To the design office

We mould plastic and rubber parts and run a small sewing room. We want to sell a finished product of our own: a powered hand rehabilitation glove for people who practise at home after a stroke. It moves the weak left hand. A second glove on the good right hand leads it, so that both hands close and open together. We plan 30,000 sets a year, at a works cost of about 45 dollars a set.

The glove has to fit hands 165 to 190 mm long and 80 to 100 mm wide, with fingers up to 18 mm and thumbs up to 20 mm wide. Each finger should bend at least 60 degrees at the knuckle, 80 at the middle joint and 45 at the end joint, and the thumb 45 and 55. It must then open to straight, but never past it. Each digit should carry 0.3 kg at its tip. Closing or opening should take no more than 5 seconds. The user must be able to exercise some fingers while the others rest, and would like gentle warmth on the back of the hand, never above 43 °C.

The whole set should stay under 1 kg. Anything that rests on the lap should fit within 160 x 135 x 75 mm with its plugs out, and the hand should be free to move 1 m away from it. We want 2.5 hours of exercise on one charge, without the warmth, from an ordinary USB-C charger. If the power fails, the glove must let go by itself within 5 seconds, and the user must be able to free the hand without tools.

Two limits on our side. Our sewing machines reach only open, flat work; anything closed is sewn by hand, and we have few people for that. And we have no blow-moulding line.

Regards,
Product manager

**Design reasoning**

**What 0.3 kg asks of each joint**

The middle finger is the worst case. I lay it out with bones of 47, 29 and 25 mm and put the load 8 mm short of the tip. The knuckle then carries 0.3 × 9.81 × 0.093 = 0.27 N m, or an estimated 0.28 with the glove's own weight. The middle joint carries 0.14 N m and the end joint 0.05. The drive has to give this at full bend too, where most soft drives are weakest.

**Air on the back of the hand**

Cords are the first alternative. A cord 10 mm from the knuckle needs 0.27 / 0.010 = 27 N, and a second one has to open the finger. That makes ten cords with their winches, half of them in the palm where the hand should close. Rigid links need pivots in line with the joints of every hand from 165 to 190 mm.

A bellows over each joint avoids both. Pressure lengthens it and curls the finger, vacuum shortens it and opens the finger, and the wearer's own joints are the pivots. All fourteen joints share one air line, so one pump serves the hand.

To rest a finger I could give each digit a solenoid valve. Five more coils at 1 W raise the load from 6 to 11 W and cut the running time to 25.9 Wh / 11 W = 2.35 hours, less than the brief asks. Five bought hand taps do the job without current, and the cost aim settles it. They are three-way taps, which vent the digit when shut; a plain tap would keep the finger held until it is opened.

**Sizing the bellows**

The ribs measure 21.5 mm over the crests and 13.6 mm in the bore, a mean diameter of 17.55 mm. At 120 kPa the thrust is 242 mm² × 0.12 MPa = 29 N. The axis lies 15 mm above the middle of the strip on the finger's back, so a straight joint gets 0.435 N m.

Bending the knuckle 70 degrees lengthens the bellows by 15 × 1.22 = 18 mm, or 1.5 mm for each of twelve ribs. Stretching them costs an estimated 0.14 N m and leaves 0.29. With 20 mm crests the thrust gives 0.40 N m, and only 0.26 is left, which is too little.

A long row of ribs bows sideways under pressure, so no group has more than six. Between two groups a PA6 guide grips a plain land and stands on the joint, so that both groups share the stroke. Three collar lengths bring the guides there on all digits. End joints of the fingers need only six ribs.

The spans are TPE, injection-moulded over a core and blown off it with air. A root stretches from 13.6 to 20.3 mm as it passes the core's crests, 49 %. This needs no blow-moulding line, and steel sets the bore of the sealing cuffs. Three span mouldings serve all fourteen joints. Moulded PA6 rings clamp the cuffs onto spigots.

**A tie that also stops at straight**

The strip under each chain holds the thrust as a tie. It is die-cut neoprene laminated to woven nylon, with the warp along the finger.

Vacuum of 60 kPa opens a straight joint with 14.5 N × 15 mm = 0.22 N m, which could bend a finger backward. So each bracket's foot is a channel whose cheeks butt on the next foot's when the finger is straight. They meet up to 9 mm above the hinge, with about 24 N.

**Cloth that is sewn open**

The back panel is 2 mm neoprene with a loop face; the wrist band closes on it with a hook patch, and the straps close on the wrist band. All cloth of this glove is die-cut. Brackets and guides have holes in their feet and are sewn on like buttons while the strips lie flat. Only then are the sleeves overcast along their open edges. The two small mounts on the bought knitted glove remain hand work.

**One pump that fills and empties the glove**

The bought diaphragm pump gives 6 l/min, +150 and −65 kPa. A full stroke of all digits at 120 kPa takes an estimated 0.3 litre of free air, or 3 seconds at free flow.

Two three-port valves reverse the air. With both coils on, the pump fills the glove. With both off, it draws from the glove; if it stands still, the air leaves through its flaps and the valves. Air can't come back in past the flaps, so a vacuum fades only through a 0.2 mm bleed. A relief valve opens at 130 kPa, and a sensor reports the pressure.

The hose plug snaps into the unit and pulls out by hand, which also empties the glove. Air pushes on it with only 21 mm² × 0.13 MPa = 3 N.

**A lap unit packed in two layers**

Pump, valves and two 18650 cells of 3500 mAh stand on the bottom shell. The power board sits above the battery on the battery's clamp, so it takes no floor of its own. Two more cells would double the running time but add about 103 g, which leaves only 17 g of the mass limit.

Bottom shell, body and bezel are ABS, and the lens is acrylic. At 30,000 a year all four earn injection moulds. The pump hangs in a moulded EPDM sleeve. Six touch springs press against the lens, so the panel has no moving keys.

**The leading hand, and the wires**

One air line can take only one command, close or open. So one reed switch and one magnet on the right middle finger are enough, where a bend sensor for each finger would tell the unit more than it can use. The lead ends in a 3.5 mm plug.

The hose is a soft PVC sheath round the air tube and the heater's two wires. These are wound round the tube at 19 mm pitch, so that the hose can stretch without pulling on them. In the pod on the back of the hand they end in a connector. An eight-way ribbon joins the two boards.

**Assembly and service**

Straps, heater and brackets are sewn first. The pod's base and manifold follow with the taps, then the spans, each pushed home with its rings while the finger is curled. In the unit, pump, valves, battery and power board go in from above. The top comes with panel and control board already fitted, and four screws from below close the case. The same screws open it for a new battery.

**Check against the brief**

- Load of 0.3 kg: to be tested for closing. The middle knuckle has 0.29 N m against 0.28, almost no reserve, and a stiff hand takes its share. The other joints have more. If the knuckle falls short, it needs wider crests, for which the room between the fingers has to be worked out. Missed for opening: vacuum gives a straight knuckle only 0.22 N m. That holds about 0.23 kg; whether it will do is a question to the buyer.
- Bend: met for each joint alone, with 70, 90 and 50 degrees for the 60, 80 and 45 asked, and 50 and 65 at the thumb for 45 and 55. To be tested for all three joints of a finger at once, as the middle finger's tip then runs into the palm strap. Missed for thumb and index together: they meet, so they have to close in turn, which the buyer is asked to accept. The thumb's cap also brushes this strap, which has to pass there to reach the thumb's web. So it is a single layer of cloth, as a pad on it would stand 2 mm further into the way of both tips. It has to be tried on a hand.
- Never past straight: met at nominal sizes, where the cheeks touch with the finger straight; missed with the play of sewn feet, as any play lets a finger past straight. The feet have to be longer by as much, which has to be measured on sewn strips first.
- Stroke in 5 s: to be tested for opening, as the pump's flow falls with pressure. Missed for closing: with an even fall to zero at 150 kPa the 3 s become 3 × 1.25 × ln 5 = 6 s, so a pump with more flow has to be chosen.
- Resting fingers: met by the taps.
- Both hands together: not shown. The reed switch passes on only close or open, and the left hand follows at the pump's pace; its lag has to be measured with the stronger pump.
- Fit: finger sleeves are 21 mm wide inside for fingers up to 18, and the thumb cap 27 for thumbs up to 20, met. Hand length and width: to be tested at both ends of the range.
- Warmth: the heater's thermostat opens at 40 °C ± 3 K, so at 43 °C at the latest; skin temperature to be tested. One set at 43 °C could open as late as 46 °C. With ±5 K it would have to be set at 38 °C and could open at 33 °C, which is no warmer than skin.
- Mass: estimated at 880 g, before the vent valve and the stronger pump; to be tested with both.
- Lap unit: met, 143 x 121 x 67.5 mm within 160 x 135 x 75. Whether the vent valve and the stronger pump fit inside is still to be checked.
- Reach of 1 m: met, with about 1.2 m of hose.
- Running time: 25.9 Wh / 6 W = 4.3 hours on average, met with the present pump. Even with both valves always on and the boards at their full 1.25 W, 8.25 W give 3.1 hours. With warmth it is 2.35 hours. Cells of 2000 mAh would give 14.8 Wh and 2.47 hours, two minutes too few. The larger ones last 2.5 hours at 10.3 W, which leaves 1 W for the vent valve below, and 3.3 W, or about 1 W in that worst case, for a stronger pump and for ageing; to be tested with that pump.
- USB-C: met, as the unit charges with 5 V, 2 A, and a usual 15 W charger gives 3 A.
- Letting go without power: from pressure, with the taps open, to be tested (estimate 2 s). From vacuum it is missed, as the bleed takes an estimated 15 s; a third valve, open without current, has to vent the glove, for 1 W more. Its place in the unit, its tube and its output on the power board have to be worked out. A digit whose tap is shut is free already, as the tap vents it; a tap left halfway is to be tested. The model doesn't have the vent valve, the longer feet and the stronger pump yet, and can't be released without them. There is no separate stop button; the power key acts like a power failure.
- Freeing the hand without tools: met by pulling the plug, which empties every digit whose tap is open; a shut tap has vented its digit.
- Flat sewing: met for the strips. Brackets and guides are sewn on flat cloth too, but stand up to 27 mm high close beside their holes; whether needle and presser foot get in has to be tried; if they don't, the feet need holes further out. The two mounts are sewn by hand; the pod's base and the seams that close the sleeves are to be tested on the machines. No blow moulding: met.
- Works cost of 45 dollars: not costed; this has to be done before release, with the vent valve and the stronger pump included. Hand taps, a single pump, one reed switch and three shared span mouldings serve it.

design.py (build123d, millimetres) builds the pieces and their assembly, and ends with product, the parts list, where each made piece names the folder of its shop programs. Its other words: bodies: what moves as one, the first standing still; joins: how the copies of a body hold; joints: a tree, each at 0 in the pose drawn; stops: copies that meet at the end of a range; springs: their two ends; cables: drawn only; order: each copy with the way it comes from, and how far; show: about six seconds of the product at work; stands: false if it is held, hung or bolted down; mounted: what a wall, door or bench holds; slings: cloth or cord fast to two bodies; yearly: how many are made in a year; spec: the ratings, loads, sizes and flows of such a product; drives: what moves each axis; tools: tool points with their payload. Part 1 of 3:

FILE: design.py
"""Pneumatic hand rehabilitation glove with its mirror glove and its pump unit."""
import math
from functools import cache

from build123d import *


UP = (Align.CENTER, Align.CENTER, Align.MIN)
DRAFT, PIN_DRAFT = 1, 0.6
SMALL_PILOT, SMALL_CLEAR, SMALL_BOSS = 1.8, 2.5, 4.6  # for tapping screws 2.2
LARGE_PILOT, LARGE_CLEAR, LARGE_BOSS = 2.3, 3.3, 5.8  # for tapping screws 2.9

# ---------------------------------------------------------------- how the set is held
# Each glove's frame: X across the hand, Y toward the fingertips, Z out of the palm.
HAND = Pos(117, 20, 369) * Rot(0, 0, -30) * Rot(90, 0, 0)
MIRROR_HAND = Pos(-101, -15, 369) * Rot(90, 0, 0)
UNIT_HEIGHT = 67.5
UNIT = Pos(0, -30, 227) * Rot(65, 0, 0) * Pos(0, 0, -UNIT_HEIGHT)

# ---------------------------------------------------------------- cloth
# A pattern lists corners (x, y) or (x, y, radius). A bend is (x, y, heading, angle, inner radius) from where it begins.
CLOTH = 2
# The panel is notched at the thumb, so that the thumb bends clear of it, and has a shoulder for the ring strap's tail
BACK_PANEL = [(-33, 112, 2), (33, 112), (52, 110, 3), (52, 98, 2), (68, 98, 8), (82, 107, 14), (118, 88), (150, 66, 8), (150, 0, 8), (29, 0), (-7, 0, 20), (-29, -21, 40), (-49, -55, 8), (-87, -4, 30), (-87, 54, 30), (-68, 84, 8), (-51, 78, 3), (-33, 87, 2)]
FLAP_EDGE = BACK_PANEL[5:8]
LITTLE_SIDE = [(33, 0, 0, 20, 18), (68, 0, 0, 160, 16)]
THUMB_SIDE = [(-33, 92, 211, 25, 6), (-52, 80, 211, 95, 4), (-80, 67, 211, 60, 12)]
HEATER_WAY, HEATER_WAY_D = (25, 30), 5  # a hole for the heater's lead
# The film ends 7 short of the brackets' sewing holes, and only its tail passes between the pod's
HEATER = [(22, 27, 2), (28, 27, 2), (28, 38, 2), (43, 38, 2), (43, 81, 2), (-15, 81, 3), (7, 38, 3), (22, 38, 2)]
LINING = [(17, 22, 3), (45, 22, 3), (45, 84, 3), (-18, 84, 3)]
HEATER_THICK, LINING_THICK = 0.5, 0.5
WRIST_BAND = [(46, 0, 3), (128, 0, 30), (156, -14, 34), (200, 0, 30), (198, 58, 24), (140, 36, 60), (68, 45), (46, 45, 3)]
LOOP_PATCH = [(-11, 8, 8), (19, -3, 4), (14, 35, 2), (-11, 35, 2)]
STRAP_BEND = 20
# A strap: its pattern, its bends from the palm on, and the radius with which its tail turns onto the panel's inside
PALM_STRAP = (
    [(38, -26, 15), (71, -10, 17), (42, 48, 80), (33, 75, 60), (12, 110, 40), (-2, 124, 10), (-37, 124, 14), (-49, 131, 8), (-75, 124, 2), (-71, 113, 2), (-54, 118, 6), (-42, 112, 20), (-22, 106, 10), (-13, 87, 50), (5, 48, 90)],
    [(0, 62, 90, -32, STRAP_BEND), (-24, 0, 180, -90, 8)], 3)
INDEX_STRAP = ([(63, 6, 7), (77, 13, 7), (59, 52, 90), (45, 88, 90), (8, 130, 50), (-8.5, 142, 6), (-8.5, 158, 6), (-4, 163, 6), (-1, 182, 2), (-11, 183, 2), (-14.5, 162, 20), (-14.5, 139, 6), (1, 123, 50), (30, 88, 90), (43, 50, 90)], [(0, 88, 90, -52, STRAP_BEND)], 9)
RING_STRAP = ([(2, -2, 7), (18, -4, 7), (23, 16, 40), (63, 96, 45), (47, 143, 14), (72, 179, 2), (64, 185, 2), (36, 146, 20), (50, 100, 35), (6, 18, 50)], [(0, 90, 90, -54, STRAP_BEND)], 8)
# Each strap's tail laps the panel by 1.5 widths or more, and has a box stitch: middle on the pattern, and turn
PALM_TAIL_AT, INDEX_TAIL_AT, RING_TAIL_AT, TAIL_BOX = (-64, 121.3, 105), (-7.7, 172.5, -10), (61.3, 171.7, -36), (6, 14)
NARROW_HOOK, WIDE_HOOK = (10, 20), (16, 26)
PALM_HOOK_AT, BAND_HOOK_AT = (43, 5, 28), (13, 37, 0)
INDEX_HOOK_AT, RING_HOOK_AT = (60, 29, 25), (12, 9, -12)
THREAD_D, THREAD, STITCH_PITCH, STITCHED = 0.7, "#a8440f", 3.2, 20
TIP_THREAD, HEM_THREAD, OVERCAST = "#3a2a22", "#4a4a4a", (2.2, -1.6)  # an overcast stitch reaches so far onto a sleeve, and past its edge
FLAP_HEMS, TAB_HEM, CUFF_HEM, PATCH_HEM = (4, 9), 3.5, 8, 1.5  # rows of stitches, from the cloth's edge
THUMB_HEM, BAND_HEM = [(-66, 75), (-83, 52), (-83, 0)], [(48, 41.5), (68, 41.5), (136, 33)]
GATHERS_X, GATHERS_Y = range(92, 117, 4), (16, 32)  # the wrist band is gathered where it turns round the hand's edge

# ---------------------------------------------------------------- fingers
# Each digit: bends of the panel under it, knuckle on the pattern, lean, and the lengths of its bones.
DIGITS = {
    "index": ([], (-23, 114), 3.5, (43, 25, 23)),
    "middle": ([], (0.5, 115), 0, (47, 29, 25)),
    "ring": ([], (26.5, 114), -10.5, (44, 27, 24)),
    "little": (LITTLE_SIDE[:1], (62, 99), -10, (35, 20, 22)),
    "thumb": (THUMB_SIDE[:1], (-45, 85), 25, (32, 28)),
}
FINGERS = list(DIGITS)[:4]
# Each joint: range, degrees a second. The strips don't stretch, so each hinge lies in its strip's middle; a wearer's finger slides in its sleeve
FINGER_JOINTS = {"knuckle": (70, 35), "middle joint": (90, 45), "end joint": (50, 25)}
THUMB_JOINTS = {"knuckle": (50, 25), "end joint": (65, 33)}
SEAM_BEFORE = 14  # a sleeve begins this far before the second guide
STRIP_WIDE, ROOT_WIDE, STRIP_FLARE, THUMB_WIDE = 25, 20, 4, 31
STRIP_STIFFNESS = 33  # N mm2 in bending; neoprene laminated to woven nylon, which takes the chain's thrust as a tie
# Each sleeve: width, length, and the angle and radius at which its strip is rolled over the fingertip to close it
SLEEVES = {"Finger sleeve": (STRIP_WIDE, 73.5, 55, 7), "Little sleeve": (STRIP_WIDE, 65, 75, 5), "Thumb cap": (THUMB_WIDE, 53.5, 55, 8)}
SLEEVE_DEEP, OPENING = 21.5, (14, 8)
THUMB_SEAM = 3  # from the cap's lower edge
TAPE, TAPE_THICK = (16, 21), 0.5  # woven tape inside each seam of a strip: it takes the pull across, and backs the collar's stitches

# ---------------------------------------------------------------- bellows chains
CREST_D, ROOT_BORE, RIB_PITCH, FOLD_R, BELLOWS_WALL = 21.5, 13.6, 2.3, 0.55, 0.6  # the folds' radius is that of the wall's middle
RIB_RATE, RIB_STIFFENING = 3.5, 0.21  # TPE of 92 Shore A: a rib that is opened by d mm pulls with RIB_RATE * d * (1 + RIB_STIFFENING * d ** 2) N
SPANS, LAND = {"Long bellows": (6, 6), "Medium bellows": (6, 4), "Short bellows": (6,)}, 3.4  # ribs between lands; six, gripped at both ends, don't squirm under 135 kPa
GUIDES = {"Long bellows": "Guide", "Medium bellows": "Short guide"}
COLLARS = {"Collar": 0, "Long collar": 2.4, "Extra long collar": 4.2}  # the skirt on each side of the web
CHAINS = {
    "index": ("Long bellows", "Long collar"),
    "middle": ("Long bellows", "Extra long collar"),
    "ring": ("Long bellows", "Long collar"),
    "little": ("Medium bellows", "Collar"),
    "thumb": ("Medium bellows", "Collar"),
}
BULKHEAD_WAY = 3  # a wall shuts each span behind its far cuff, so that air can blow it off its core; the hole of the core's pilot is the air's way on
CUFF_BORE, CUFF_WALL, CUFF_LONG, CUFF_FLANGE = 14, 1, 2.8, (17.6, 0.7)
SPIGOT_D, SPIGOT_BEAD, SPIGOT_BORE, HUB_D, RING_BORE = 14.2, 0.15, 11, 15.6, 15.9  # a ring squeezes each cuff onto its spigot by 15 %, and by 30 % at the bead
CHAIN_HEIGHT = 14  # of the chain's axis over its strip
COLLAR_D, COLLAR_WEB, COLLAR_WALL, COLLAR_CORNER = CREST_D, 2, 1.6, 0.8
GUIDE_D, GUIDE_WIDE, GUIDE_GRIP, GUIDE_MOUTH = 20.6, 3.6, 0.1, 8  # the land is pinched to pass the mouth, and is then gripped between its two ribs
# Each bracket's foot is a channel. With the finger straight its cheeks butt on the next foot's, so vacuum can't bend a joint backward
FOOT_THICK, CHEEK_TALL, CHEEK_CLEAR = 1.5, (9.8, 8), (0.3, 1)  # the cheeks' height and their room to the crests, at the root and at the end
STITCH_HOLE_D, STITCH_HOLE_X, SOLE_MARGIN = 1.4, 5, 2  # each foot is sewn on like a button
COLLAR_HOLE, GUIDE_HOLES, INLET_HOLES, CAP_HOLES = 4.6, (-2.6, 2.6), (-6, 6), (-8, -4.6)  # along the finger, clear of the bracket above them and of each joint
HEEL, HEEL_WIDE, HEEL_GUSSET = 12, 16, 2  # the inlet's sole runs back so far that the thrust can't tip it; its two gussets end just under the chain's axis
TIP_CAP_D, TIP_CAP_LONG, TIP_CAP_FRONT, TIP_CAP_EDGE, INLET_CONE = 23, 5, 2, 2.5, 2
CAP_CHEEK_TALL = (12.5, CHEEK_TALL[1])  # the cap's cheeks rise almost to the chain's axis
BARB_LONG, GLOVE_BORE, UNIT_BORE, AIR_WAY = 6, 4, 3, 2  # barbs for standard 4 x 7 and 3 x 5 tube
BARB_STEM, BARB_CREST = 1.08, 1.25  # times the tube's bore
GLOVE_TUBE_D, UNIT_TUBE_D, TUBE_BEND, UNIT_BEND, LOOP_BEND = 7, 5, 7, 10, 15
TAP_D, TAP_PLUG_D, TAP_HANDLE = 10, 6, 17

# ---------------------------------------------------------------- pod, manifold, hose and plug
POD = HAND * Pos(30, 22, -9) * Rot(0, 180, 0)  # at the tubes' level; Z away from the wrist
POD_LONG, POD_WIDE, POD_HALF, POD_CORNER, POD_EDGE, POD_WALL = 90, 28, 9, 11, 2.6, 1.8
POD_SCREW_X, POD_SEAT, POD_BOSS, POD_WELL, POD_FLOOR = 40, -3, 7, 4.5, 1.6  # the cover's bosses land at the seat
SADDLE_X, SADDLE, SEWING_HOLES, SEWING_D = 18, (1.4, 14), [(x, y + dy) for x in (-1, 15) for y in (-7.5, 7.5) for dy in (-2, 2)], 2.4
OUTLETS_X, HOSE_X, THUMB_OUTLET_X = (30, 10, -10, -30), -25, 25
MANIFOLD_LONG, MANIFOLD_WIDE, MANIFOLD_DEEP, MANIFOLD_WALL, MANIFOLD_Y = 69, 9, 7, 1.4, -2
HOSE_D, HOSE_BEND = 11, 70
HOSE_BORE, HOSE_STRIPPED, CORE_D = 9.4, (6.1, 18), 1  # the hose sheathes an air tube and the heater's two wires
CORE_LAY = 19  # they are wound round the tube at this pitch, so that the hose stretches without pulling on them
WIRE_POST, WIRE_POST_D, WIRE_POST_CORE, WIRE_TURNS = (-12, -7.8), 5, 2.4, 2  # in the pod both wires go twice round a post
HEATER_PLUG_AT, HEATER_SOCKET, HEATER_PLUG, HEATER_PITCH = (4, -8.3), (7.5, 5.8, 4.4), (5.5, 4.2, 2.8), 1.25  # and end in a PicoBlade pair, 1 A: length, width, height
FIN_X, FIN, LACE_Z, LACE_D = 12.3, (4, 2, 14), (5.5, 11.5), 1.3  # in the plug each wire is laced through two holes in a fin, and lies slack from there to its pin
HOSE_COLLAR, PLUG_NECK, BOND = (13.4, 2.6), 4, 0.06  # the sheath is bonded into a collar behind the pod's wall and into the plug's neck, which take its pull
HOSE_DROP, HOSE_RISE = 130, 75
HOSE_LOOP = [(163, -10, 190), *((x, y, HOSE_D / 2) for x, y in ((166, 0), (150, 290), (0, 280), (12, -50)))]  # the hose, 1.2 m long, hangs to the floor and turns there
PLUG_WIDE, PLUG_THICK, PLUG_SWELL, PLUG_LONG, PLUG_WALL, PLUG_PLATE = 33, 14, 0.3, 36, 1.3, 2
SEAL_SEAT, SEAL_GLAND, SEAL_ROOM, PLUG_NOSE = 5.2, 7.6, 2.2, 6.2  # an O-ring 5 x 1.5 in the socket, squeezed 20 %
KEEPER_D, KEEPER_THICK = 9.2, 1.2  # the ring that keeps it there
LATCH_X, LATCH, LATCH_DEEP, LATCH_HOOK, LATCH_NOSE = 13.6, (1.3, 6), 8.5, 0.5, 3  # two arms hold the plug with about 19 N against 3 N of air, and let go at a pull
LATCH_TIP, SLOT_FLARE = 3, 1  # tapered arms and flared slots find each other from 2.5 too high or low and 1 aside
PIN_X, PIN_D, PIN_TAIL, CONTACT_D, CONTACT_LONG = 8.5, 2, 7, 3.4, 8  # heater contacts
PIN_COLLAR, CONTACT_WAIST = (3.2, 1, 2), (2.8, -2.5, -3.7)  # diameter, from, to: plug and socket are moulded round these
GRIP_RIBS, GRIP_RIB = (9, 11.4, 13.8), (10, 0.2)  # for the thumb: places; length and height

# ---------------------------------------------------------------- pump unit; its frame stands on the feet, front toward -Y
FULLNESS, FOOT_FULLNESS, DEPTH_LESS, WALL = 2.9, 2.6, 11, 2.3  # each level is a rounded square, rounder toward the foot
FLOOR_UNDER, FLOOR, SEAM, LIP = 3, 5.2, 14, 2
BOARD_TOP, BODY_TOP, DECK_UNDER, DECK_TOP, BOARD = 59.2, 62, 64.4, 66, 1.6
BODY_ROWS = [(SEAM, 71.5), (24, 70.5), (34, 68.9), (44, 66.7), (53, 64.2), (BODY_TOP, 60.8)]  # height, half width
BOTTOM_ROWS = [(FLOOR_UNDER, 66.5), (4.2, 68.6), (6, 70), (8.5, 70.9), (11, 71.3), (SEAM, 71.5)]
BOTTOM_ROOM = [(FLOOR, 65.5), (6.2, 67), (8, 68.1), (10.5, 68.7), (13.5, 68.95), (17, 69.1)]
BEZEL_ROWS = [(BODY_TOP, 60), (64, 59.8), (66, 58.9), (UNIT_HEIGHT, 57.4)]
LENS_HALF, TOP_OPENING, BEZEL_INSIDE, CONTROL_HALF = 56.4, 56, 57.4, 58
KEYS, KEY_D = [(-38.5, -8.5), (-19.5, -18), (0, -7), (19.5, -18), (38.5, -8.5), (0, -30)], 14.4
KEY_FIELD = [(8, 0.5), (14, -4), (20, -5), (26, -3.5), (31, 1), (38.5, 3.5), (46, 0.5), (49.5, -8), (46, -16.5), (39, -20), (33, -21.5), (28, -25.5), (21, -29), (14, -30.5), (9.5, -36)]
KEY_FIELD_ENDS, KEY_FIELD_DEEP = (4, -41), 0.3
DIGITS_AT, SEGMENT_X, SEGMENT_Y, SEGMENT_WIDE = [(-37.5, 19), (-12.5, 19)], 5.6, 9.6, 2.8
BARS_AT, BAR = [(-25 + 3.4 * k, 37.5) for k in range(3)], (2.2, 6)
ICONS_AT, ICON_D = [(2.5, 37), (13, 37), (19, 37)], 4.4
TIMERS_AT, TIMER = [(33 + 4.8 * k, 24) for k in range(3)], (3.6, 4.4)
DIFFUSER_THICK, MASK_WALL, MASK_PEGS, MASK_PEG_HOLE = 0.3, 1.2, [(-25, 19), (22.5, 24)], 2
MASK_FRAMES = [*((*at, 16.8, 24.8) for at in DIGITS_AT), (-21.6, 37.4, 12, 9), (10.8, 37, 23.8, 7.4), (37.8, 24, 16.2, 7.4)]
MASK_OUTLINE = [(-46.5, 6, 2), (-3.5, 6, 2), (-3.5, 19.5, 2), (46.5, 19.5, 2), (46.5, 28.5, 2), (24, 28.5, 2), (24, 42.2, 2), (-28, 42.2, 1), (-28, 32, 2), (-46.5, 32, 2)]
BEZEL_SCREWS = [(-42, -27), (42, -27), (-33, 36.5), (33, 36.5)]
CASE_SCREWS, CASE_POST_TOP, CASE_POST_D, CASE_WELL_D, CASE_TIE = [(x, y) for y in (-45, 45) for x in (-40, 40)], 30, 9, 6, (6, 1.8, 58)
FEET = [(x, y) for y in (-27, 27) for x in (-52, 52)]
VENTS, VENT = [(-8 + 5 * k, -3) for k in range(6)], (2, 18)
AIR_Z, SOCKET_FACE, SOCKET_WIDE, SOCKET_FOOT, SOCKET_TOP = 31, -53.8, 31, 10, 38
SOCKET_RIB_X, SOCKET_RIB, SOCKET_LUG, SOCKET_SLOT_TOP, RIB, POCKET_TOP = 12, (1.8, 9), 2.2, 21, 1.7, 12
TONGUE_WIDE, TONGUE_THICK, TONGUE_TALL = 27, 1.4, 4  # the socket's top stands in a slot of the body, which takes two thirds of the plug's pull
JACK_Y, JACK_Z, JACK_PAD, JACK_FACE, JACK_RECESS = 3, 50, 60.5, 62.5, 11  # 3.5 mm jack with an M6 x 0.5 bush
JACK_BUSH, JACK_LONG, PLUG_GRIP = 4.5, 13, 28.2
PUMP_Y, PUMP_Z, PUMP_FACE, PUMP_PORT_Y = -3, 26.5, 12, 7
MOTOR_D, MOTOR_LONG, HEAD_D, HEAD_LONG = 32, 42, 35, 32
MOUNT_X, MOUNT_LONG, MOUNT_D, EAR_Y, EAR_THICK, EAR_WIDE, CRADLE_X, CRADLE = -41, 30, 38, 24.5, 3, 11, -29, (1.9, 26)
EAR_SQUEEZE, EAR_RIBS, WASHER = 0.5, [(11, 1.8), (1.8, 9)], (3.2, 9, 0.8)  # each post passes through its ear, and the washer seats on the post
VALVE_Y, VALVE_FRAME, VALVE_HEAD_D, VALVE_TOP, VALVE_FOOT = -30.5, (15, 13, 19), 11, 35, 6.2
VALVE_CHANNEL = 5  # across each valve's pocket: the valve breathes from inside the case, where a lap can't cover it
RELIEF_D, BRANCH_RISE, PRESSURE_RISER_X, VACUUM_RISER_X = 10, 10, 52, 30
TEE_ARM, TUBE_GAP, OVER_Z, CLAMP_REACH, CLAMP_THICK = 8.5, 1, 51, 12.5, 2
BATTERY, BATTERY_Y, BATTERY_SCREW_X, BATTERY_SCREW_Y = (68, 37, 19), 33.5, 41, 32  # two 18650 cells
BATTERY_STOP, BATTERY_RIB_X, BATTERY_RIB_Y = (25.5, 9, 14), 20, 17
CLAMP_PLATE = [(-34, 17.5, 3), (34, 17.5, 3), (34, 41), (23, 52.5, 3), (-23, 52.5, 3), (-34, 41)]
CLAMP_EAR, FOAM_X, FOAM, FOAM_THICK, FOAM_GAP = 9, 25, (12, 14), 2, 1.4  # two foam pads take up the pack's tolerance
POWER_BOARD = [(-34, 17, 1), (34, 17, 1), (34, 46, 1), (25, 53, 1), (-25, 53, 1), (-34, 46, 1)]
POWER_Z, POWER_SCREWS = 32, [(-30, 21), (7, 21), (-20, 49), (20, 49)]
USB_Z, USB_OPENING = POWER_Z + BOARD + 1.6, (13, 7, 1.5)  # room for the largest USB Type-C overmould, 12.35 x 6.5
POWER_SOCKETS = {"battery": (-28, 36), "pump": (-21.5, 21.5), "vacuum valve": (-13.5, 21), "heater": (-6.5, 21), "pressure valve": (0.5, 21), "link": (18, 41)}
PLUGS, PLUG_SERIES = {"PH": (2, 7), "XH": (2.5, 10), "VH": (3.96, 16)}, {"battery": "VH", "pump": "XH"}  # JST series for 2, 3 and 10 A: pitch, height; the other plugs are PH
LINK_LOOP, LINK_LOOP_Z = [(4, 44), (-12, 44), (-19, 38), (-12, 32), (4, 30), (14, 22)], 49
LINK_WAYS = ["+5V", "GND", "PUMP", "VALVES", "HEATER", "LEVEL", "SCL", "SDA"]  # pins 1 to 8 on both boards
SOCKET_PITCH, PLUG_TALL = PLUGS["PH"]
BOARD_HOLE, SPRING_FOOT = 2.7, 5.5
CONTROL_SOCKETS = {"link": (18, 13), "jack": (36, 14)}
SENSOR_Y, SENSOR_SIZE, SENSOR_PORT, SENSOR_PORT_X = 24, (12, 12, 7), 4, 2  # XGZP6899D; the tube is on its high-pressure port, toward -X, and the other stays open to the air
SENSOR_LEADS, SENSOR_BORE, SENSOR_TUBE_D = (8.2, 2.54), 2.5, 4.5  # the leads' distance from its middle and their pitch; standard 2.5 x 4.5 tube

# ---------------------------------------------------------------- mirror glove
KNIT, KNIT_THICK, KNIT_EDGE = 1.2, 18, 8.4
KNIT_FINGERS = [((-77, 156), 27, 10.8), ((-55.5, 178), 20, 10.5), ((-28, 204), 7, 10.7), ((3.5, 203), -1, 11), ((57, 146), -21, 11.3)]  # tip's centre, lean, half width
KNIT_WEBS = [[(-49, 119, 1.2), (-46.3, 120.3, 1.2)], [(-29.5, 132, 1.2), (-26.6, 132.5, 1.2)], [(-8, 144, 1.2), (-5, 144, 1.2)], [(16, 138, 60), (24, 109, 5), (33, 109, 5)]]
KNIT_LITTLE_EDGE, KNIT_THUMB_EDGE = [(-24, 28, 10), (-40, 54, 40), (-52, 78, 90)], [(54, 104, 90), (47, 58, 60), (32, 28, 10)]
KNIT_PALM = [(33, -29, 39, 25), (50, -38, 44, 24), (68, -45, 47, 21), (86, -51, 44, 18), (104, -54, 26, 15), (120, -46, 15, 12), (136, -20, 6, 4)]  # height, left, right, half thickness
KNIT_CUFF, KNIT_FULL = [(-4, -33, 30, 23), (20, -35, 36, 25), (38, -33.5, 41.5, 26.5)], 2.4
CUFF_RIBS, CUFF_RIB, CUFF_SLOPE = 40, 0.35, 36
SENSOR_FINGER = MIRROR_HAND * Pos(-27.7, 204, -KNIT_THICK / 2) * Rot(0, 0, 9)  # along the back of the middle finger
PROBE_D, PROBE_LONG, PROBE_HEIGHT, PROBE_AT, MAGNET_AT = 6, 26, 8, -59, -28
FINGER_WIDE, SADDLE_DROP, SADDLE_HOLE_X = 21, 4.5, 6.6  # each mount's sole follows the finger, and is sewn on through four holes
PROBE_MOUNT_LONG, MAGNET_MOUNT_LONG, MAGNET = 15, 8, (6, 3)  # the magnet gives the reed four times its pull-in field, and lets go at about 15 mm
SENSOR_LEAD = [(-124, 10, 470), (-139, 6, 430), (-154, -5, 388), (-141, -10, 345), (-124, -10, 300), (-140, -10, 278), (-176, -10, 267), (-198, -10, 240), (-189, -10, 197), (-184, -10, 165), (-187, -10, 134), (-178, -10, 123), (-152, -5, 144), (-123, 5, 181), (-101, 15, 208), (-72, 32, 196), (-35, 50, 202), (25, 60, 218), (70, 50, 229), (94, 16, 231), (104, -4, 226)]

# ---------------------------------------------------------------- derived sizes
CHAIN_Z = -CLOTH - CHAIN_HEIGHT
HINGE_Z = -CLOTH / 2
BELLOWS_R = (CREST_D + ROOT_BORE) / 4
WEB_FACE = COLLAR_WEB / 2
CUFF_END = WEB_FACE + CUFF_LONG
WORKING_MPA, RELIEF_MPA, VACUUM_MPA = 0.12, 0.13, 0.06
TEE_X = (0, 2 * TEE_ARM + TUBE_GAP)
VALVE_REACH = TEE_ARM + TUBE_GAP + BARB_LONG + VALVE_HEAD_D / 2
VALVES = [(TEE_X[1] + VALVE_REACH, 180, 90), (TEE_X[0] - VALVE_REACH, 0, -90)]  # pressure and vacuum: x, way of the side port, way of the clamp
SENSOR_AT = (TEE_X[1] + SENSOR_PORT_X, SENSOR_Y)
VALVE_CLAMP_Z = VALVE_FOOT + VALVE_FRAME[2]
CLAMP_Z = FLOOR + BATTERY[2] + FOAM_GAP
MOUNT_BORE = 0.975 * MOTOR_D
EAR_UNDER, EAR_SEAT = PUMP_Z - EAR_THICK / 2, PUMP_Z + EAR_THICK / 2 - EAR_SQUEEZE
SOCKET = UNIT * Pos(0, SOCKET_FACE, AIR_Z) * Rot(90, 0, 0)  # Z out of the unit's front
JACK = UNIT * Pos(JACK_PAD, JACK_Y, JACK_Z) * Rot(0, 90, 0)
MANIFOLD = POD * Pos(0, MANIFOLD_Y, 0) * Rot(-90, 0, 0)  # Z toward the fingers


# ================================================================ shapes that many pieces share
def spot(place, x=0, y=0, z=0):
    return (place * Pos(x, y, z)).position


def way(place, x, y, z):
    return spot(place, x, y, z) - place.position


def pattern(corners):
    """A flat outline with rounded corners."""
    face = Face(Wire.make_polygon([c[:2] for c in corners]))
    for x, y, radius in (c for c in corners if len(c) == 3):
        face = face.fillet_2d(radius, [face.vertices().sort_by_distance((x, y, 0))[0]])
    return face if face.normal_at().Z > 0 else -face


def squircle(a, b, n):
    """A closed curve between an ellipse (n = 2) and a rectangle."""
    turns = [(-math.cos(k * math.pi / 16), -math.sin(k * math.pi / 16)) for k in range(32)]
    points = [(a * c / r, b * s / r, 0) for c, s in turns for r in [(abs(c) ** n + abs(s) ** n) ** (1 / n)]]
    return Wire([Edge.make_spline(points, periodic=True, parameters=list(range(33)))])


def level(z, half):
    share = min(max((z - SEAM - LIP - 1) / (BOARD_TOP - SEAM - LIP - 2), 0), 1)
    return Pos(0, 0, z) * squircle(half, half - DEPTH_LESS, FOOT_FULLNESS + (FULLNESS - FOOT_FULLNESS) * share)


def skin(rows, wall=0):
    return Solid.make_loft([level(z, half - wall) for z, half in rows])


def slab(half, low, high):
    return Solid.extrude(Face(level(low, half)), (0, 0, high - low))


def post(x, y, root, end, d, draft=DRAFT):
    """A drafted pin from height root to height end, where it is d across."""
    tall = abs(end - root)
    return Solid.make_cone(d / 2 + tall * math.tan(math.radians(draft)), d / 2, tall, Plane((x, y, root), z_dir=(0, 0, end - root)))


def pad(face, root, end, draft=DRAFT):
    """A drafted prism that has the face's outline at height root."""
    prism = Solid.extrude(Pos(0, 0, root) * face, (0, 0, end - root))
    sides = [f for f in prism.faces() if f.bounding_box().size.Z > 0.01]
    return prism.draft(sides, Plane((0, 0, root), z_dir=(0, 0, end - root)), draft)


def oblong(x, y, wide, long, radius=0):
    return pattern([(x + i * wide / 2, y + j * long / 2, radius)[:3 if radius else 2] for i, j in ((-1, -1), (1, -1), (1, 1), (-1, 1))])


def half_section(profile):
    """A sketch through corners (radius, height), to be revolved about Z."""
    return Face(Wire.make_polygon([(r, 0, z) for r, z in profile]))


def turned(profile):
    return Solid.revolve(half_section(profile), 360, Axis.Z)


def rod(d, start, end):
    run = Vector(end) - Vector(start)
    return Solid.make_cylinder(d / 2, run.length, Plane(start, z_dir=run))


def barb(bore, root, toward):
    """A barb for soft tube of that bore."""
    r = bore / 2
    return Plane(root, z_dir=toward).location * turned([(0, -0.2), (BARB_STEM * r, -0.2), (BARB_STEM * r, 3.4), (BARB_CREST * r, 3.4), (r - 0.05, BARB_LONG), (0, BARB_LONG)])


def allowance(bend, thick=CLOTH):
    return math.radians(abs(bend[3])) * (bend[4] + thick / 2)


def bend_line(bend):
    return Pos(*bend[:2]) * Rot(0, 0, bend[2])


def swung(bend, share=1, thick=CLOTH):
    """Where the cloth goes that lies that share of the way through a bend."""
    centre = Pos(0, 0, bend[4] + thick if bend[3] > 0 else -bend[4])
    return bend_line(bend) * centre * Rot(0, -bend[3] * share, 0) * centre.inverse() * Pos(-allowance(bend, thick) * share, 0, 0) * bend_line(bend).inverse()


def beyond(bends, thick=CLOTH):
    place = Location()
    for bend in bends:
        place *= swung(bend, 1, thick)
    return place


def on_cloth(bends, x, y, z=0):
    """Where a point of the flat pattern lies after the bends."""
    place = Location()
    for bend in bends:
        place *= swung(bend, min(max(spot(bend_line(bend).inverse(), x, y).X / allowance(bend), 0), 1))
    return spot(place, x, y, z)


def wrapped(face, *runs, thick=CLOTH):
    """Cloth cut to the face, and laid round each run of bends."""
    up, solids, base = Vector(0, 0, thick), [], face
    past = lambda bend, u: bend_line(bend) * oblong(u + 400, 0, 800, 800)
    for bends in runs:
        base = base.cut(past(bends[0], 0))
        for k, bend in enumerate(bends):
            long = allowance(bend, thick)
            ribs, count = [], 4 + int(long / 2.5)
            for share in (i / count for i in range(count + 1)):
                cut = bend_line(bend) * Edge.make_line((long * share, -400), (long * share, 400))
                ends = sorted((Vector(v) for e in face.intersect(cut) for v in e.vertices()), key=lambda p: (p - cut @ 0).length)
                ribs.append(beyond(bends[:k], thick) * swung(bend, share, thick) * Wire.make_polygon([ends[0], ends[-1], ends[-1] + up, ends[0] + up]))
            rest = face.cut(*(past(b, 0) for b in bends[k + 1:k + 2]), bend_line(bend) * oblong(long - 400, 0, 800, 800))
            solids += [Solid.make_loft(ribs), *(beyond(bends[:k + 1], thick) * Solid.extrude(f, up) for f in rest.faces())]
    return Solid.extrude(base.faces()[0], up).fuse(*solids, tol=1e-3)


def make_cloth(corners, thick=CLOTH):
    with BuildPart() as part:
        extrude(pattern(corners), thick)
    return part.part


def make_tube(points, d=GLOVE_TUBE_D, bore=GLOVE_BORE, bend=TUBE_BEND):
    with BuildPart() as part:
        with BuildLine() as path:
            FilletPolyline(*points, radius=bend) if len(points) > 2 else Line(*points)
        with BuildSketch(Plane(points[0], z_dir=Vector(points[1]) - Vector(points[0]))):
            Circle(d / 2)
            Circle(bore / 2, mode=Mode.SUBTRACT)
        sweep(path=Wire(path.edges()))
    return part.part


# ================================================================ cloth of the powered glove
PALM = round(spot(beyond(LITTLE_SIDE)).Z, 2)  # the outer face of the flap over the palm
BAND_BENDS = [(*LITTLE_SIDE[1][:4], LITTLE_SIDE[1][4] + CLOTH)]
STRAP_LAYER = PALM + 2 * CLOTH
HEATER_BENDS = [(*LITTLE_SIDE[0][:4], LITTLE_SIDE[0][4] - HEATER_THICK)]
LINING_BENDS = [(*LITTLE_SIDE[0][:4], HEATER_BENDS[0][4] - LINING_THICK)]


def strap_bends(strap, layer, ground=()):
    """A strap's bends. The last lays its tail flat on the panel's inside; ground: the panel's bends before that place."""
    _, bends, radius = strap
    place = beyond(ground).inverse() * Pos(0, 0, layer) * beyond(bends)
    down = way(place.inverse(), 0, 0, -1)
    level_way = Vector(down.X, down.Y)
    start = level_way * (spot(place, 0, 0, -radius).Z - radius - 2 * CLOTH) / level_way.length ** 2
    return [*bends, (start.X, start.Y, math.degrees(math.atan2(down.Y, down.X)), -math.degrees(math.acos(down.Z)), radius)]


PALM_STRAP_BENDS = strap_bends(PALM_STRAP, STRAP_LAYER)
INDEX_STRAP_BENDS = strap_bends(INDEX_STRAP, STRAP_LAYER)
RING_STRAP_BENDS = strap_bends(RING_STRAP, STRAP_LAYER + CLOTH, LITTLE_SIDE[:1])


def make_back_panel():
    with BuildPart() as part:
        add(wrapped(pattern(BACK_PANEL), LITTLE_SIDE, THUMB_SIDE))
        with Locations(HEATER_WAY):
            Cylinder(HEATER_WAY_D / 2, CLOTH, align=UP, mode=Mode.SUBTRACT)
    return part.part


def make_strap(corners, bends, thick=CLOTH):
    with BuildPart() as part:
        add(wrapped(pattern(corners), bends, thick=thick))
    return part.part


def patch_pattern(size):
    return [(i * size[0] / 2, j * size[1] / 2, 3) for i, j in ((-1, -1), (1, -1), (1, 1), (-1, 1))]


def digit_frame(name):
    """At the knuckle, on the inside of the digit's strip."""
    bends, knuckle, lean, _ = DIGITS[name]
    return HAND * beyond(bends) * Pos(*knuckle) * Rot(0, 0, lean)


def span_pitch(span):
    return 2 * CUFF_END + RIB_PITCH * sum(SPANS[span]) + LAND * (len(SPANS[span]) - 1)


def to_guide(ribs):
    """From a span's end, over a group of ribs, to the middle of its land."""
    return CUFF_END + RIB_PITCH * ribs + LAND / 2


def spans(name):
    return [CHAINS[name][0], CHAINS[name][0], "Short bellows"][:len(DIGITS[name][3])]


def joints_along(name):
    return [sum(DIGITS[name][3][:k]) for k in range(len(DIGITS[name][3]))]


def guides_along(name):
    """Measured from the knuckle. A guide stands on each of the first two joints, so that the ribs on both its sides share the stroke."""
    span, collar = CHAINS[name]
    apart = span_pitch(span) + 2 * COLLARS[collar]
    return [(DIGITS[name][3][0] + side * apart) / 2 for side in (-1, 1)]


def spans_along(name):
    """Where each span begins and ends."""
    span = CHAINS[name][0]
    starts = [along - to_guide(SPANS[span][0]) for along in guides_along(name)]
    return [(start, start + span_pitch(kind)) for start, kind in zip([*starts, starts[1] + span_pitch(span)], spans(name))]


def brackets_along(name):
    """Inlet, collars and tip cap."""
    ends = spans_along(name)
    return [ends[0][0], *((before[1] + after[0]) / 2 for before, after in zip(ends, ends[1:])), ends[-1][1]]


def seams_along(name):
    """Where the lengths of a strip meet: a finger's under its collars, the thumb's just inside its cap."""
    return [sleeve_from(name) + THUMB_SEAM] if name == "thumb" else [start for start, _ in spans_along(name)[1:]]


def sleeve_from(name):
    return guides_along(name)[1] - SEAM_BEFORE


def sleeve_of(name):
    return {"little": "Little sleeve", "thumb": "Thumb cap"}.get(name, "Finger sleeve")


def sleeve_edge(sleeve, height):
    """A sleeve's length at that height over its strip, whose rolled end it meets."""
    _, long, angle, _ = SLEEVES[sleeve]
    return long - (SLEEVE_DEEP - CLOTH - height) / math.tan(math.radians(angle))


def sleeve_bend(sleeve):
    return (0, 0, 0, 180, SLEEVES[sleeve][0] / 2 - CLOTH)


def sleeve_pattern(sleeve):
    """The flat blank: a straight wall on each side of the half round, and a crest that meets the strip's end."""
    wide, _, _, radius = SLEEVES[sleeve]
    bend, wall, side = sleeve_bend(sleeve), SLEEVE_DEEP - wide / 2, sleeve_edge(sleeve, 0)
    crest = [(allowance(bend) * k / 12, sleeve_edge(sleeve, wall + bend[4] * math.sin(k * math.pi / 12))) for k in range(12, -1, -1)]
    return [(allowance(bend) + wall, 0), (allowance(bend) + wall, side, radius), *crest, (-wall, side, radius), (-wall, 0)]


def sleeve_opening(sleeve):
    """The oval in the flat blank, at the finger's middle joint."""
    middle = allowance(sleeve_bend(sleeve)) / 2
    return [(middle + OPENING[0] / 2 * math.cos(turn), SEAM_BEFORE + OPENING[1] / 2 * math.sin(turn)) for turn in (k * math.pi / 16 for k in range(32))]


def make_sleeve(sleeve, opening=True):
    bend = sleeve_bend(sleeve)
    with BuildPart() as part:
        add(wrapped(pattern(sleeve_pattern(sleeve)), [bend]))
        if opening:
            centre, rim = bend[4] + CLOTH, [on_cloth([bend], x, y) for x, y in sleeve_opening(sleeve)]
            ovals = [[(reach, p.Y, centre + (p.Z - centre) * reach / p.X) for p in rim] for reach in (bend[4] / 2, centre + 1)]
            add(Solid.make_loft([Wire([Edge.make_spline(oval, periodic=True, parameters=list(range(len(oval) + 1)))]) for oval in ovals], ruled=True), mode=Mode.SUBTRACT)
    return part.part


# The strip on a digit's back is one length for each joint, lapped by tape at each seam
DIGIT_STRIPS = {
    "index": ("Knuckle strip", "Middle strip", "Tip strip"),
    "middle": ("Long knuckle strip", "Middle strip", "Tip strip"),
    "ring": ("Knuckle strip", "Middle strip", "Tip strip"),
    "little": ("Little knuckle strip", "Little middle strip", "Little tip strip"),
    "thumb": ("Thumb knuckle strip", "Thumb tip strip"),
}
TIP_STRIPS = {strips[-1]: name for name, strips in DIGIT_STRIPS.items()}
SLEEVE_FROM = to_guide(SPANS["Long bellows"][0]) - SEAM_BEFORE  # from the second span's start, which is Y = 0 on all but the tip strips


def both_sides(side):
    return side + [(-c[0], *c[1:]) for c in side[::-1]]


def strip_root(name):
    """Under the inlet's toe."""
    return spans_along(name)[0][0] + WEB_FACE + 0.2 - spans_along(name)[1][0]


def flared(wide, start, end):
    """A strip that widens to its sleeve."""
    return both_sides([(ROOT_WIDE / 2, start), (ROOT_WIDE / 2, SLEEVE_FROM - STRIP_FLARE, 2), (wide / 2, SLEEVE_FROM - 1, 2), (wide / 2, end)])


def tip_roll(name):
    _, _, angle, radius = SLEEVES[sleeve_of(name)]
    corner = sleeve_from(name) + sleeve_edge(sleeve_of(name), 0) - seams_along(name)[-1]
    return (0, corner - radius * math.tan(math.radians(angle / 2)), 90, angle, radius)


def tip_strip(name):
    wide, _, angle, radius = SLEEVES[sleeve_of(name)]
    roll, a = tip_roll(name), math.radians(angle)
    long = roll[1] + allowance(roll) + (SLEEVE_DEEP - radius * (1 - math.cos(a))) / math.sin(a)
    return both_sides([(wide / 2, 0), (wide / 2, long, wide / 2 - 0.5)])


STRIPS = {
    **{DIGIT_STRIPS[name][0]: both_sides([(ROOT_WIDE / 2, strip_root(name)), (ROOT_WIDE / 2, 0)]) for name in FINGERS},
    **{DIGIT_STRIPS[name][1]: flared(STRIP_WIDE, 0, span_pitch(CHAINS[name][0])) for name in FINGERS},
    "Thumb knuckle strip": flared(THUMB_WIDE, strip_root("thumb"), SLEEVE_FROM + THUMB_SEAM),
    **{strip: tip_strip(name) for strip, name in TIP_STRIPS.items()},
}


def make_tip_strip(strip):
    return make_strap(STRIPS[strip], [tip_roll(TIP_STRIPS[strip])])


# ================================================================ bellows chains; each piece's Z runs along the finger, and its sole lies toward +Y
def half_rib(out, root, crest):
    """Root fold, flank and crest fold between those heights, on the wall's outer face (out = 1) or its inner (-1)."""
    low, high = Vector((ROOT_BORE + BELLOWS_WALL) / 2 + FOLD_R, 0, root), Vector((CREST_D - BELLOWS_WALL) / 2 - FOLD_R, 0, crest)
    lean = math.atan2(RIB_PITCH / 2, high.X - low.X) - math.asin(2 * FOLD_R / (high - low).length)
    normal, inward = Vector(-math.sin(lean), 0, math.copysign(math.cos(lean), crest - root)), Vector(-1, 0, 0)
    folds = [[centre + way * radius for way in (inward, (inward + normal).normalized(), normal)] for centre, radius in ((low, FOLD_R - out * BELLOWS_WALL / 2), (high, -FOLD_R - out * BELLOWS_WALL / 2))]
    return [*(Edge.make_three_point_arc(*fold) for fold in folds), Edge.make_line(folds[0][-1], folds[1][-1])]


def bellows_section(span, out):
    """From the axis to the wall's outer face (out = 1) or its inner (-1), with both cuffs."""
    root, end, z, edges = ROOT_BORE / 2 + BELLOWS_WALL * (out > 0), span_pitch(span), CUFF_END, []
    for group, ribs in enumerate(SPANS[span]):
        if group:
            edges, z = edges + [Edge.make_line((root, 0, z), (root, 0, z + LAND))], z + LAND
        edges += [edge for k in range(ribs) for side in (0, 1) for edge in half_rib(out, z + (k + side) * RIB_PITCH, z + (k + 0.5) * RIB_PITCH)]
        z += ribs * RIB_PITCH
    ribs = Face(Wire(edges + Wire.make_polygon([(root, 0, CUFF_END), (0, 0, CUFF_END), (0, 0, z), (root, 0, z)], close=False).edges()))
    r, flange, top = CUFF_BORE / 2 + CUFF_WALL * (out > 0), WEB_FACE + CUFF_FLANGE[1], CUFF_END + RIB_PITCH / 2
    cuff = [(0, WEB_FACE), *([(CUFF_FLANGE[0] / 2, WEB_FACE), (CUFF_FLANGE[0] / 2, flange), (r, flange)] if out > 0 else [(r, WEB_FACE)]), (r, top), (0, top)]
    faces = [ribs, half_section(cuff), half_section([(r, end - z) for r, z in cuff])]
    first, *others = (face if face.normal_at().Y > 0 else -face for face in faces)
    return first.fuse(*others).faces()[0]


def bulkhead(span):
    far, r = span_pitch(span) - CUFF_END, ROOT_BORE / 2 + BELLOWS_WALL
    return half_section([(BULKHEAD_WAY / 2, far), (r, far), (r, far - BELLOWS_WALL), (BULKHEAD_WAY / 2, far - BELLOWS_WALL)])


def make_bellows(span):
    with BuildPart() as part:
        revolve(bellows_section(span, 1), Axis.Z)
        revolve(bellows_section(span, -1), Axis.Z, mode=Mode.SUBTRACT)
        revolve(bulkhead(span), Axis.Z)
    return part.part


def make_cuff_ring():
    """It sits behind the cuff's flange, and so draws the cuff onto the spigot until it meets the web."""
    out, bore, seat, lead = COLLAR_D / 2, RING_BORE / 2, WEB_FACE + CUFF_FLANGE[1] + 0.05, 0.3
    recess = CUFF_FLANGE[0] / 2 + 0.15
    with BuildPart() as part:
        revolve(half_section([(recess, WEB_FACE), (out, WEB_FACE), (out, CUFF_END - lead), (out - lead, CUFF_END), (bore + lead, CUFF_END), (bore, CUFF_END - lead), (bore, seat), (recess, seat)]), Axis.Z)
    return part.part


FOOT_REACH = span_pitch("Short bellows") / 2  # of inlet, collars and tip cap under a span; a guide's foot fills the rest


def arch(inset=0, wide=COLLAR_D):
    """A bracket's outline: round over the chain, and flat on the strip."""
    half, sole = wide / 2 - inset, CHAIN_HEIGHT - inset
    sides = Wire.make_polygon([(half, 0), (half, sole), (-half, sole), (-half, 0)], close=False)
    face = Face(Wire([*sides.edges(), Edge.make_three_point_arc((-half, 0), (0, -half), (half, 0))]))
    return face.fillet_2d(COLLAR_CORNER, face.vertices().group_by(Axis.Y)[-1]) if inset else face


def foot(root, end, wide=COLLAR_D, tall=CHEEK_TALL):
    """A channel under the ribs. Its cheeks rise toward their root as gussets, and are hollowed to clear the crests."""
    out, inner = wide / 2, COLLAR_D / 2 - COLLAR_WALL
    channel = pad(pattern(both_sides([(out, CHAIN_HEIGHT), (out, 0), (inner, 0), (inner, CHAIN_HEIGHT - FOOT_THICK, COLLAR_CORNER)])), root, end, PIN_DRAFT)
    above = pattern([(-1, root), (CHAIN_HEIGHT - tall[0], root), (CHAIN_HEIGHT - tall[1], end), (-1, end)])
    crests = Solid.make_cone(*(CREST_D / 2 + clear for clear in CHEEK_CLEAR), abs(end - root), Plane((0, 0, root), z_dir=(0, 0, end - root)))
    return channel.cut(Solid.extrude(Plane.YZ.offset(-COLLAR_D).location * above, (2 * COLLAR_D, 0, 0)), crests)


def stitch_holes(holes, x=STITCH_HOLE_X, top=CHAIN_HEIGHT - FOOT_THICK - 0.3):
    return [rod(STITCH_HOLE_D, (side * x, top, z), (side * x, top + 6, z)) for z in holes for side in (-1, 1)]


def spigot_profile(side=1):
    """A beaded spigot for a cuff, from the web to its bore."""
    r, bead = SPIGOT_D / 2, CUFF_END - 0.8
    return [(r, side * z) for r, z in ((r + SPIGOT_BEAD, WEB_FACE), (r, WEB_FACE + 0.6), (r, bead - 0.6), (r + SPIGOT_BEAD, bead), (CUFF_BORE / 2 - 0.3, CUFF_END), (SPIGOT_BORE / 2, CUFF_END))]


def collar_holes(collar):
    return [side * (COLLARS[collar] + COLLAR_HOLE) for side in (-1, 1)]

def make_collar(collar="Collar"):
    """A web with a spigot and a foot on each side; on the longer collars the spigots stand on hubs inside a skirt."""
    skirt = COLLARS[collar]
    half = [(HUB_D / 2, WEB_FACE + skirt), *((r, z + skirt) for r, z in spigot_profile())]
    spigots = [(HUB_D / 2 + 0.06, 0), *half, (SPIGOT_BORE / 2 - 0.1, 0), *((r, -z) for r, z in half[::-1])]
    with BuildPart() as part:
        for side in (-1, 1):
            add([pad(arch(), 0, side * WEB_FACE, PIN_DRAFT), foot(0, side * (skirt + FOOT_REACH))])
            if skirt:
                add(pad(arch().cut(arch(COLLAR_WALL)).faces()[0], 0, side * (WEB_FACE + skirt), PIN_DRAFT))
        Cylinder(SPIGOT_D / 2, COLLAR_WEB, mode=Mode.SUBTRACT)
        revolve(half_section(spigots), Axis.Z)
        add(stitch_holes(collar_holes(collar)), mode=Mode.SUBTRACT)
    return part.part


def make_guide(span="Long bellows"):
    """A clip round the span's land, open at the top."""
    half, lead, bore = GUIDE_WIDE / 2, 0.3, (ROOT_BORE - GUIDE_GRIP) / 2 + BELLOWS_WALL
    ring = [(bore, half - lead), (bore + lead, half), (GUIDE_D / 2 - lead, half), (GUIDE_D / 2, half - lead)]
    mouth = pattern(both_sides([(GUIDE_MOUTH / 2, 0), (GUIDE_MOUTH / 2, -bore), (GUIDE_MOUTH / 2 + 2, -COLLAR_D / 2 - 1)]))
    with BuildPart() as part:
        for side, ribs in zip((-1, 1), SPANS[span]):
            add([pad(arch(), 0, side * WEB_FACE, PIN_DRAFT), foot(0, side * (to_guide(ribs) - FOOT_REACH))])
        Cylinder(bore + lead, GUIDE_WIDE, mode=Mode.SUBTRACT)
        revolve(half_section([*ring, *((r, -z) for r, z in ring[::-1])]), Axis.Z)
        add([*(pad(mouth, 0, z, -DRAFT) for z in (-half, half)), *stitch_holes(GUIDE_HOLES)], mode=Mode.SUBTRACT)
    return part.part


INLET_NOSE, INLET_UNDER = -WEB_FACE - INLET_CONE, CHAIN_HEIGHT + CLOTH


def inlet_way():
    return post(0, 0, -WEB_FACE, INLET_NOSE - BARB_LONG, AIR_WAY, PIN_DRAFT)


def make_inlet():
    """Its heel stands on the back panel; its toe steps onto the strip's root, and is sewn through both."""
    bore, top, half = AIR_WAY / 2 + 0.3, INLET_UNDER - FOOT_THICK, HEEL_WIDE / 2
    heel = pattern(both_sides([(half, INLET_UNDER), (half, HEEL_GUSSET), (half - COLLAR_WALL, HEEL_GUSSET), (half - COLLAR_WALL, top, COLLAR_CORNER / 2)]))
    slope = pattern([(HEEL_GUSSET, -WEB_FACE), (top - 1, -HEEL), (0, -HEEL), (0, -WEB_FACE)])
    with BuildPart() as part:
        add([pad(arch(), -WEB_FACE, WEB_FACE, PIN_DRAFT), foot(-WEB_FACE, FOOT_REACH)])
        Cylinder(SPIGOT_D / 2, COLLAR_WEB, mode=Mode.SUBTRACT)
        revolve(half_section([(0, INLET_NOSE), (3.4, INLET_NOSE), (HUB_D / 2, -WEB_FACE), (HUB_D / 2, WEB_FACE), *spigot_profile(), (SPIGOT_BORE / 2 - 0.08, 0), (bore, INLET_NOSE + 1.4), (0, INLET_NOSE + 1.4)]), Axis.Z)
        add(barb(GLOVE_BORE, (0, 0, INLET_NOSE), (0, 0, -1)))
        add(pad(oblong(0, INLET_UNDER - (FOOT_THICK + CLOTH) / 2, HEEL_WIDE, FOOT_THICK + CLOTH), -WEB_FACE, WEB_FACE, PIN_DRAFT))
        add(pad(heel, -WEB_FACE, -HEEL, PIN_DRAFT).cut(Solid.extrude(Plane.YZ.offset(-HEEL_WIDE).location * slope, (2 * HEEL_WIDE, 0, 0))))
        add([inlet_way(), *stitch_holes(INLET_HOLES)], mode=Mode.SUBTRACT)
    return part.part


def make_tip_cap():
    """A cup whose skirt stands on the strip and runs on into its foot's cheeks, which so take the chain's thrust edgewise."""
    floor, lean, root = TIP_CAP_LONG - TIP_CAP_FRONT, 0.06, 0.4
    hub = [(HUB_D / 2 + lean + root, floor), (HUB_D / 2 + lean, floor - root), (HUB_D / 2, -WEB_FACE)]
    bore = [(SPIGOT_BORE / 2 - 2 * lean, floor - root), (SPIGOT_BORE / 2 - 2 * lean - root, floor)]
    with BuildPart() as part:
        add(pad(arch(wide=TIP_CAP_D), -WEB_FACE, TIP_CAP_LONG, PIN_DRAFT))
        fillet(part.edges().group_by(Axis.Z)[-1], TIP_CAP_EDGE)
        room = pad(arch(COLLAR_WALL), -WEB_FACE, floor, PIN_DRAFT)
        add(room.fillet(TIP_CAP_EDGE - TIP_CAP_FRONT, room.edges().group_by(Axis.Z)[-1]), mode=Mode.SUBTRACT)
        revolve(half_section([*hub, *spigot_profile(-1), *bore]), Axis.Z)
        add(foot(-WEB_FACE, -FOOT_REACH, TIP_CAP_D, CAP_CHEEK_TALL))
        add(stitch_holes(CAP_HOLES), mode=Mode.SUBTRACT)
    return part.part


def on_chain(name, along):
    return digit_frame(name) * Pos(0, along, CHAIN_Z) * Rot(-90, 0, 0) * Rot(0, 0, 180)


def make_tap_body():
    with BuildPart() as part:
        Cylinder(TAP_D / 2, TAP_D + 1)
        add([barb(GLOVE_BORE, (x * (TAP_D / 2 - 0.4), 0, 0), (x, 0, 0)) for x in (-1, 1)])
        with Locations((0, 0, -4)):
            Cylinder(TAP_PLUG_D / 2, TAP_D, align=UP, mode=Mode.SUBTRACT)
        add([rod(2.4, (-TAP_D - 2, 0, 0), (TAP_D + 2, 0, 0)), rod(2.4, (0, 0, 0), (0, TAP_D, 0))], mode=Mode.SUBTRACT)  # the way through, and the vent
    return part.part


def make_tap_handle():
    seat = (TAP_D + 1) / 2
    with BuildPart() as part:
        revolve(half_section([(0, -3.9), (TAP_PLUG_D / 2 - 0.01, -3.9), (TAP_PLUG_D / 2 - 0.01, seat), (4, seat), (3.4, seat + 7), (0, seat + 7)]), Axis.Z)
        add(pad(pattern([(-TAP_HANDLE / 2, -1.4, 1), (0, -2.6), (TAP_HANDLE / 2, -1.4, 1), (TAP_HANDLE / 2, 1.4, 1), (0, 2.6), (-TAP_HANDLE / 2, 1.4, 1)]), seat + 3, seat + 7.5))
        add([rod(2.4, (-TAP_D, 0, 0), (TAP_D, 0, 0)), rod(2.4, (0, 0, 0), (0, -TAP_D, 0))], mode=Mode.SUBTRACT)  # turned by 90 degrees, the branch joins the digit to the vent
    return part.part


def air_line(name):
    """The tap's place, the feed tube from the manifold to it, and the tube from it to the digit's inlet."""
    inlet = on_chain(name, brackets_along(name)[0]) * Pos(0, 0, INLET_NOSE)
    if name == "thumb":
        lead = [spot(MANIFOLD, THUMB_OUTLET_X, 0, z) for z in (-MANIFOLD_WALL, -28)] + [spot(POD, POD_LONG / 2 + 12, -30, -6)]
    else:
        lead = [spot(MANIFOLD, OUTLETS_X[FINGERS.index(name)], 0, z) for z in (MANIFOLD_DEEP, 17 if name == "little" else 20)]
    corner = spot(inlet, 0, 0, -BARB_LONG - (1 if name == "little" else 4))
    along = (corner - lead[-1]).normalized()
    middle = corner - along * 17 if name == "thumb" else (corner + lead[-1]) / 2
    out = way(digit_frame(name), 0, 0, -1)
    tap = Plane(middle, x_dir=along, z_dir=out - along * out.dot(along)).location
    return tap, lead + [middle - along * TAP_D / 2], [middle + along * TAP_D / 2, corner, inlet.position]


# ================================================================ pod and manifold
TUBE_WAYS = [(x, 1, GLOVE_TUBE_D + 0.2) for x in OUTLETS_X] + [(THUMB_OUTLET_X, -1, GLOVE_TUBE_D + 0.2), (HOSE_X, -1, HOSE_D + 0.2)]


def pod_half(side, wall=0):
    """The cover's form (side 1) or the base's (-1); with wall, the room inside."""
    solid = pad(oblong(0, 0, POD_LONG - 2 * wall, POD_WIDE - 2 * wall, POD_CORNER - wall), 0, side * (POD_HALF - wall), 1.5)
    return solid.fillet(POD_EDGE - wall, solid.edges().group_by(Axis.Z)[-1 if side > 0 else 0])


def pod_shell(side):
    """Half the pod, with notches for the tubes, two saddles for the manifold, and half the post for the heater's wires."""
    middle = MANIFOLD_Y + (MANIFOLD_DEEP - MANIFOLD_WALL) / 2
    saddles = [pad(oblong(x, middle, *SADDLE), side * (POD_HALF - 1), side * 2.5) for x in (-SADDLE_X, SADDLE_X)]
    seat = oblong(0, middle, MANIFOLD_LONG, MANIFOLD_DEEP + MANIFOLD_WALL + 0.3)
    saddles = [s.cut(Solid.extrude(seat, (0, 0, side * (MANIFOLD_WIDE / 2 + 0.1)))) for s in saddles]
    notches = [rod(d, (x, end * 8, 0), (x, end * POD_WIDE, 0)) for x, end, d in TUBE_WAYS]
    wire_post = post(*WIRE_POST, side * (POD_HALF - 1), side * 0.1, WIRE_POST_D, PIN_DRAFT).cut(post(*WIRE_POST, 0, side * (POD_HALF - POD_WALL), WIRE_POST_CORE, PIN_DRAFT))
    return pod_half(side).cut(pod_half(side, POD_WALL)).fuse(*saddles, wire_post).cut(*notches)


POD_WIRE = spot(POD.inverse() * HAND, *HEATER_WAY)


def pod_wells():
    return [post(x, 0, -POD_HALF, POD_SEAT - POD_FLOOR, POD_WELL) for x in (-POD_SCREW_X, POD_SCREW_X)]


def make_pod_base():
    with BuildPart() as part:
        add(pod_shell(-1))
        for x in (-POD_SCREW_X, POD_SCREW_X):
            add(post(x, 0, 1 - POD_HALF, POD_SEAT + 1, POD_BOSS).intersect(pod_half(-1, 0.9)))
            add([rod(SMALL_CLEAR, (x, 0, 0), (x, 0, -POD_HALF)), post(x, 0, 0, POD_SEAT, SMALL_BOSS + 0.2)], mode=Mode.SUBTRACT)
        add(pod_wells(), mode=Mode.SUBTRACT)
        with Locations((POD_WIRE.X, POD_WIRE.Y, -POD_HALF), *((x, y, -POD_HALF) for x, y in SEWING_HOLES)):
            Cylinder(SEWING_D / 2, POD_WALL, align=UP, mode=Mode.SUBTRACT)  # the heater's lead, and eight holes to sew through
    return part.part


def make_pod_cover():
    with BuildPart() as part:
        add(pod_shell(1))
        for x in (-POD_SCREW_X, POD_SCREW_X):
            add([post(x, 0, POD_HALF - 1, POD_SEAT, SMALL_BOSS - 0.2), pad(oblong(x * 1.07, 0, 2.6, 1.2), POD_HALF - 1.5, 0.5)])
            add(post(x, 0, POD_SEAT, POD_HALF - POD_WALL, SMALL_PILOT - 0.1, PIN_DRAFT), mode=Mode.SUBTRACT)
    return part.part


HEATER_JOINT = POD * Pos(*HEATER_PLUG_AT, POD_WALL - POD_HALF + HEATER_SOCKET[2] / 2)  # the socket's mouth; the plug goes in along X
PLUG_OUT = 1.5  # it stands out by so much


def heater_plug_form(play=0):
    """A body with a key along its top."""
    long, wide, tall = HEATER_PLUG
    section = oblong(0, 0, wide + 2 * play, tall + 2 * play).fuse(oblong(0, tall / 2, 1 + 2 * play, 0.8 + 2 * play))
    return Solid.extrude(Plane.YZ.offset(-PLUG_OUT).location * section.faces()[0], (long, 0, 0))


def make_heater_plug():
    with BuildPart() as part:
        add(heater_plug_form())
    return part.part


def make_heater_socket():
    with BuildPart() as part:
        Box(*HEATER_SOCKET, align=(Align.MIN, Align.CENTER, Align.CENTER))
        add(heater_plug_form(0.03), mode=Mode.SUBTRACT)
    return part.part


def trough(wall=0):
    return oblong(0, 0, MANIFOLD_LONG - 2 * wall, MANIFOLD_WIDE - 2 * wall, 3.5 - wall)


def outlet_ways():
    return [post(x, 0, 0, MANIFOLD_DEEP + BARB_LONG, AIR_WAY, PIN_DRAFT) for x in OUTLETS_X]


def lid_ways():
    return [post(x, 0, 1, -MANIFOLD_WALL - BARB_LONG, AIR_WAY, PIN_DRAFT) for x in (HOSE_X, THUMB_OUTLET_X)]
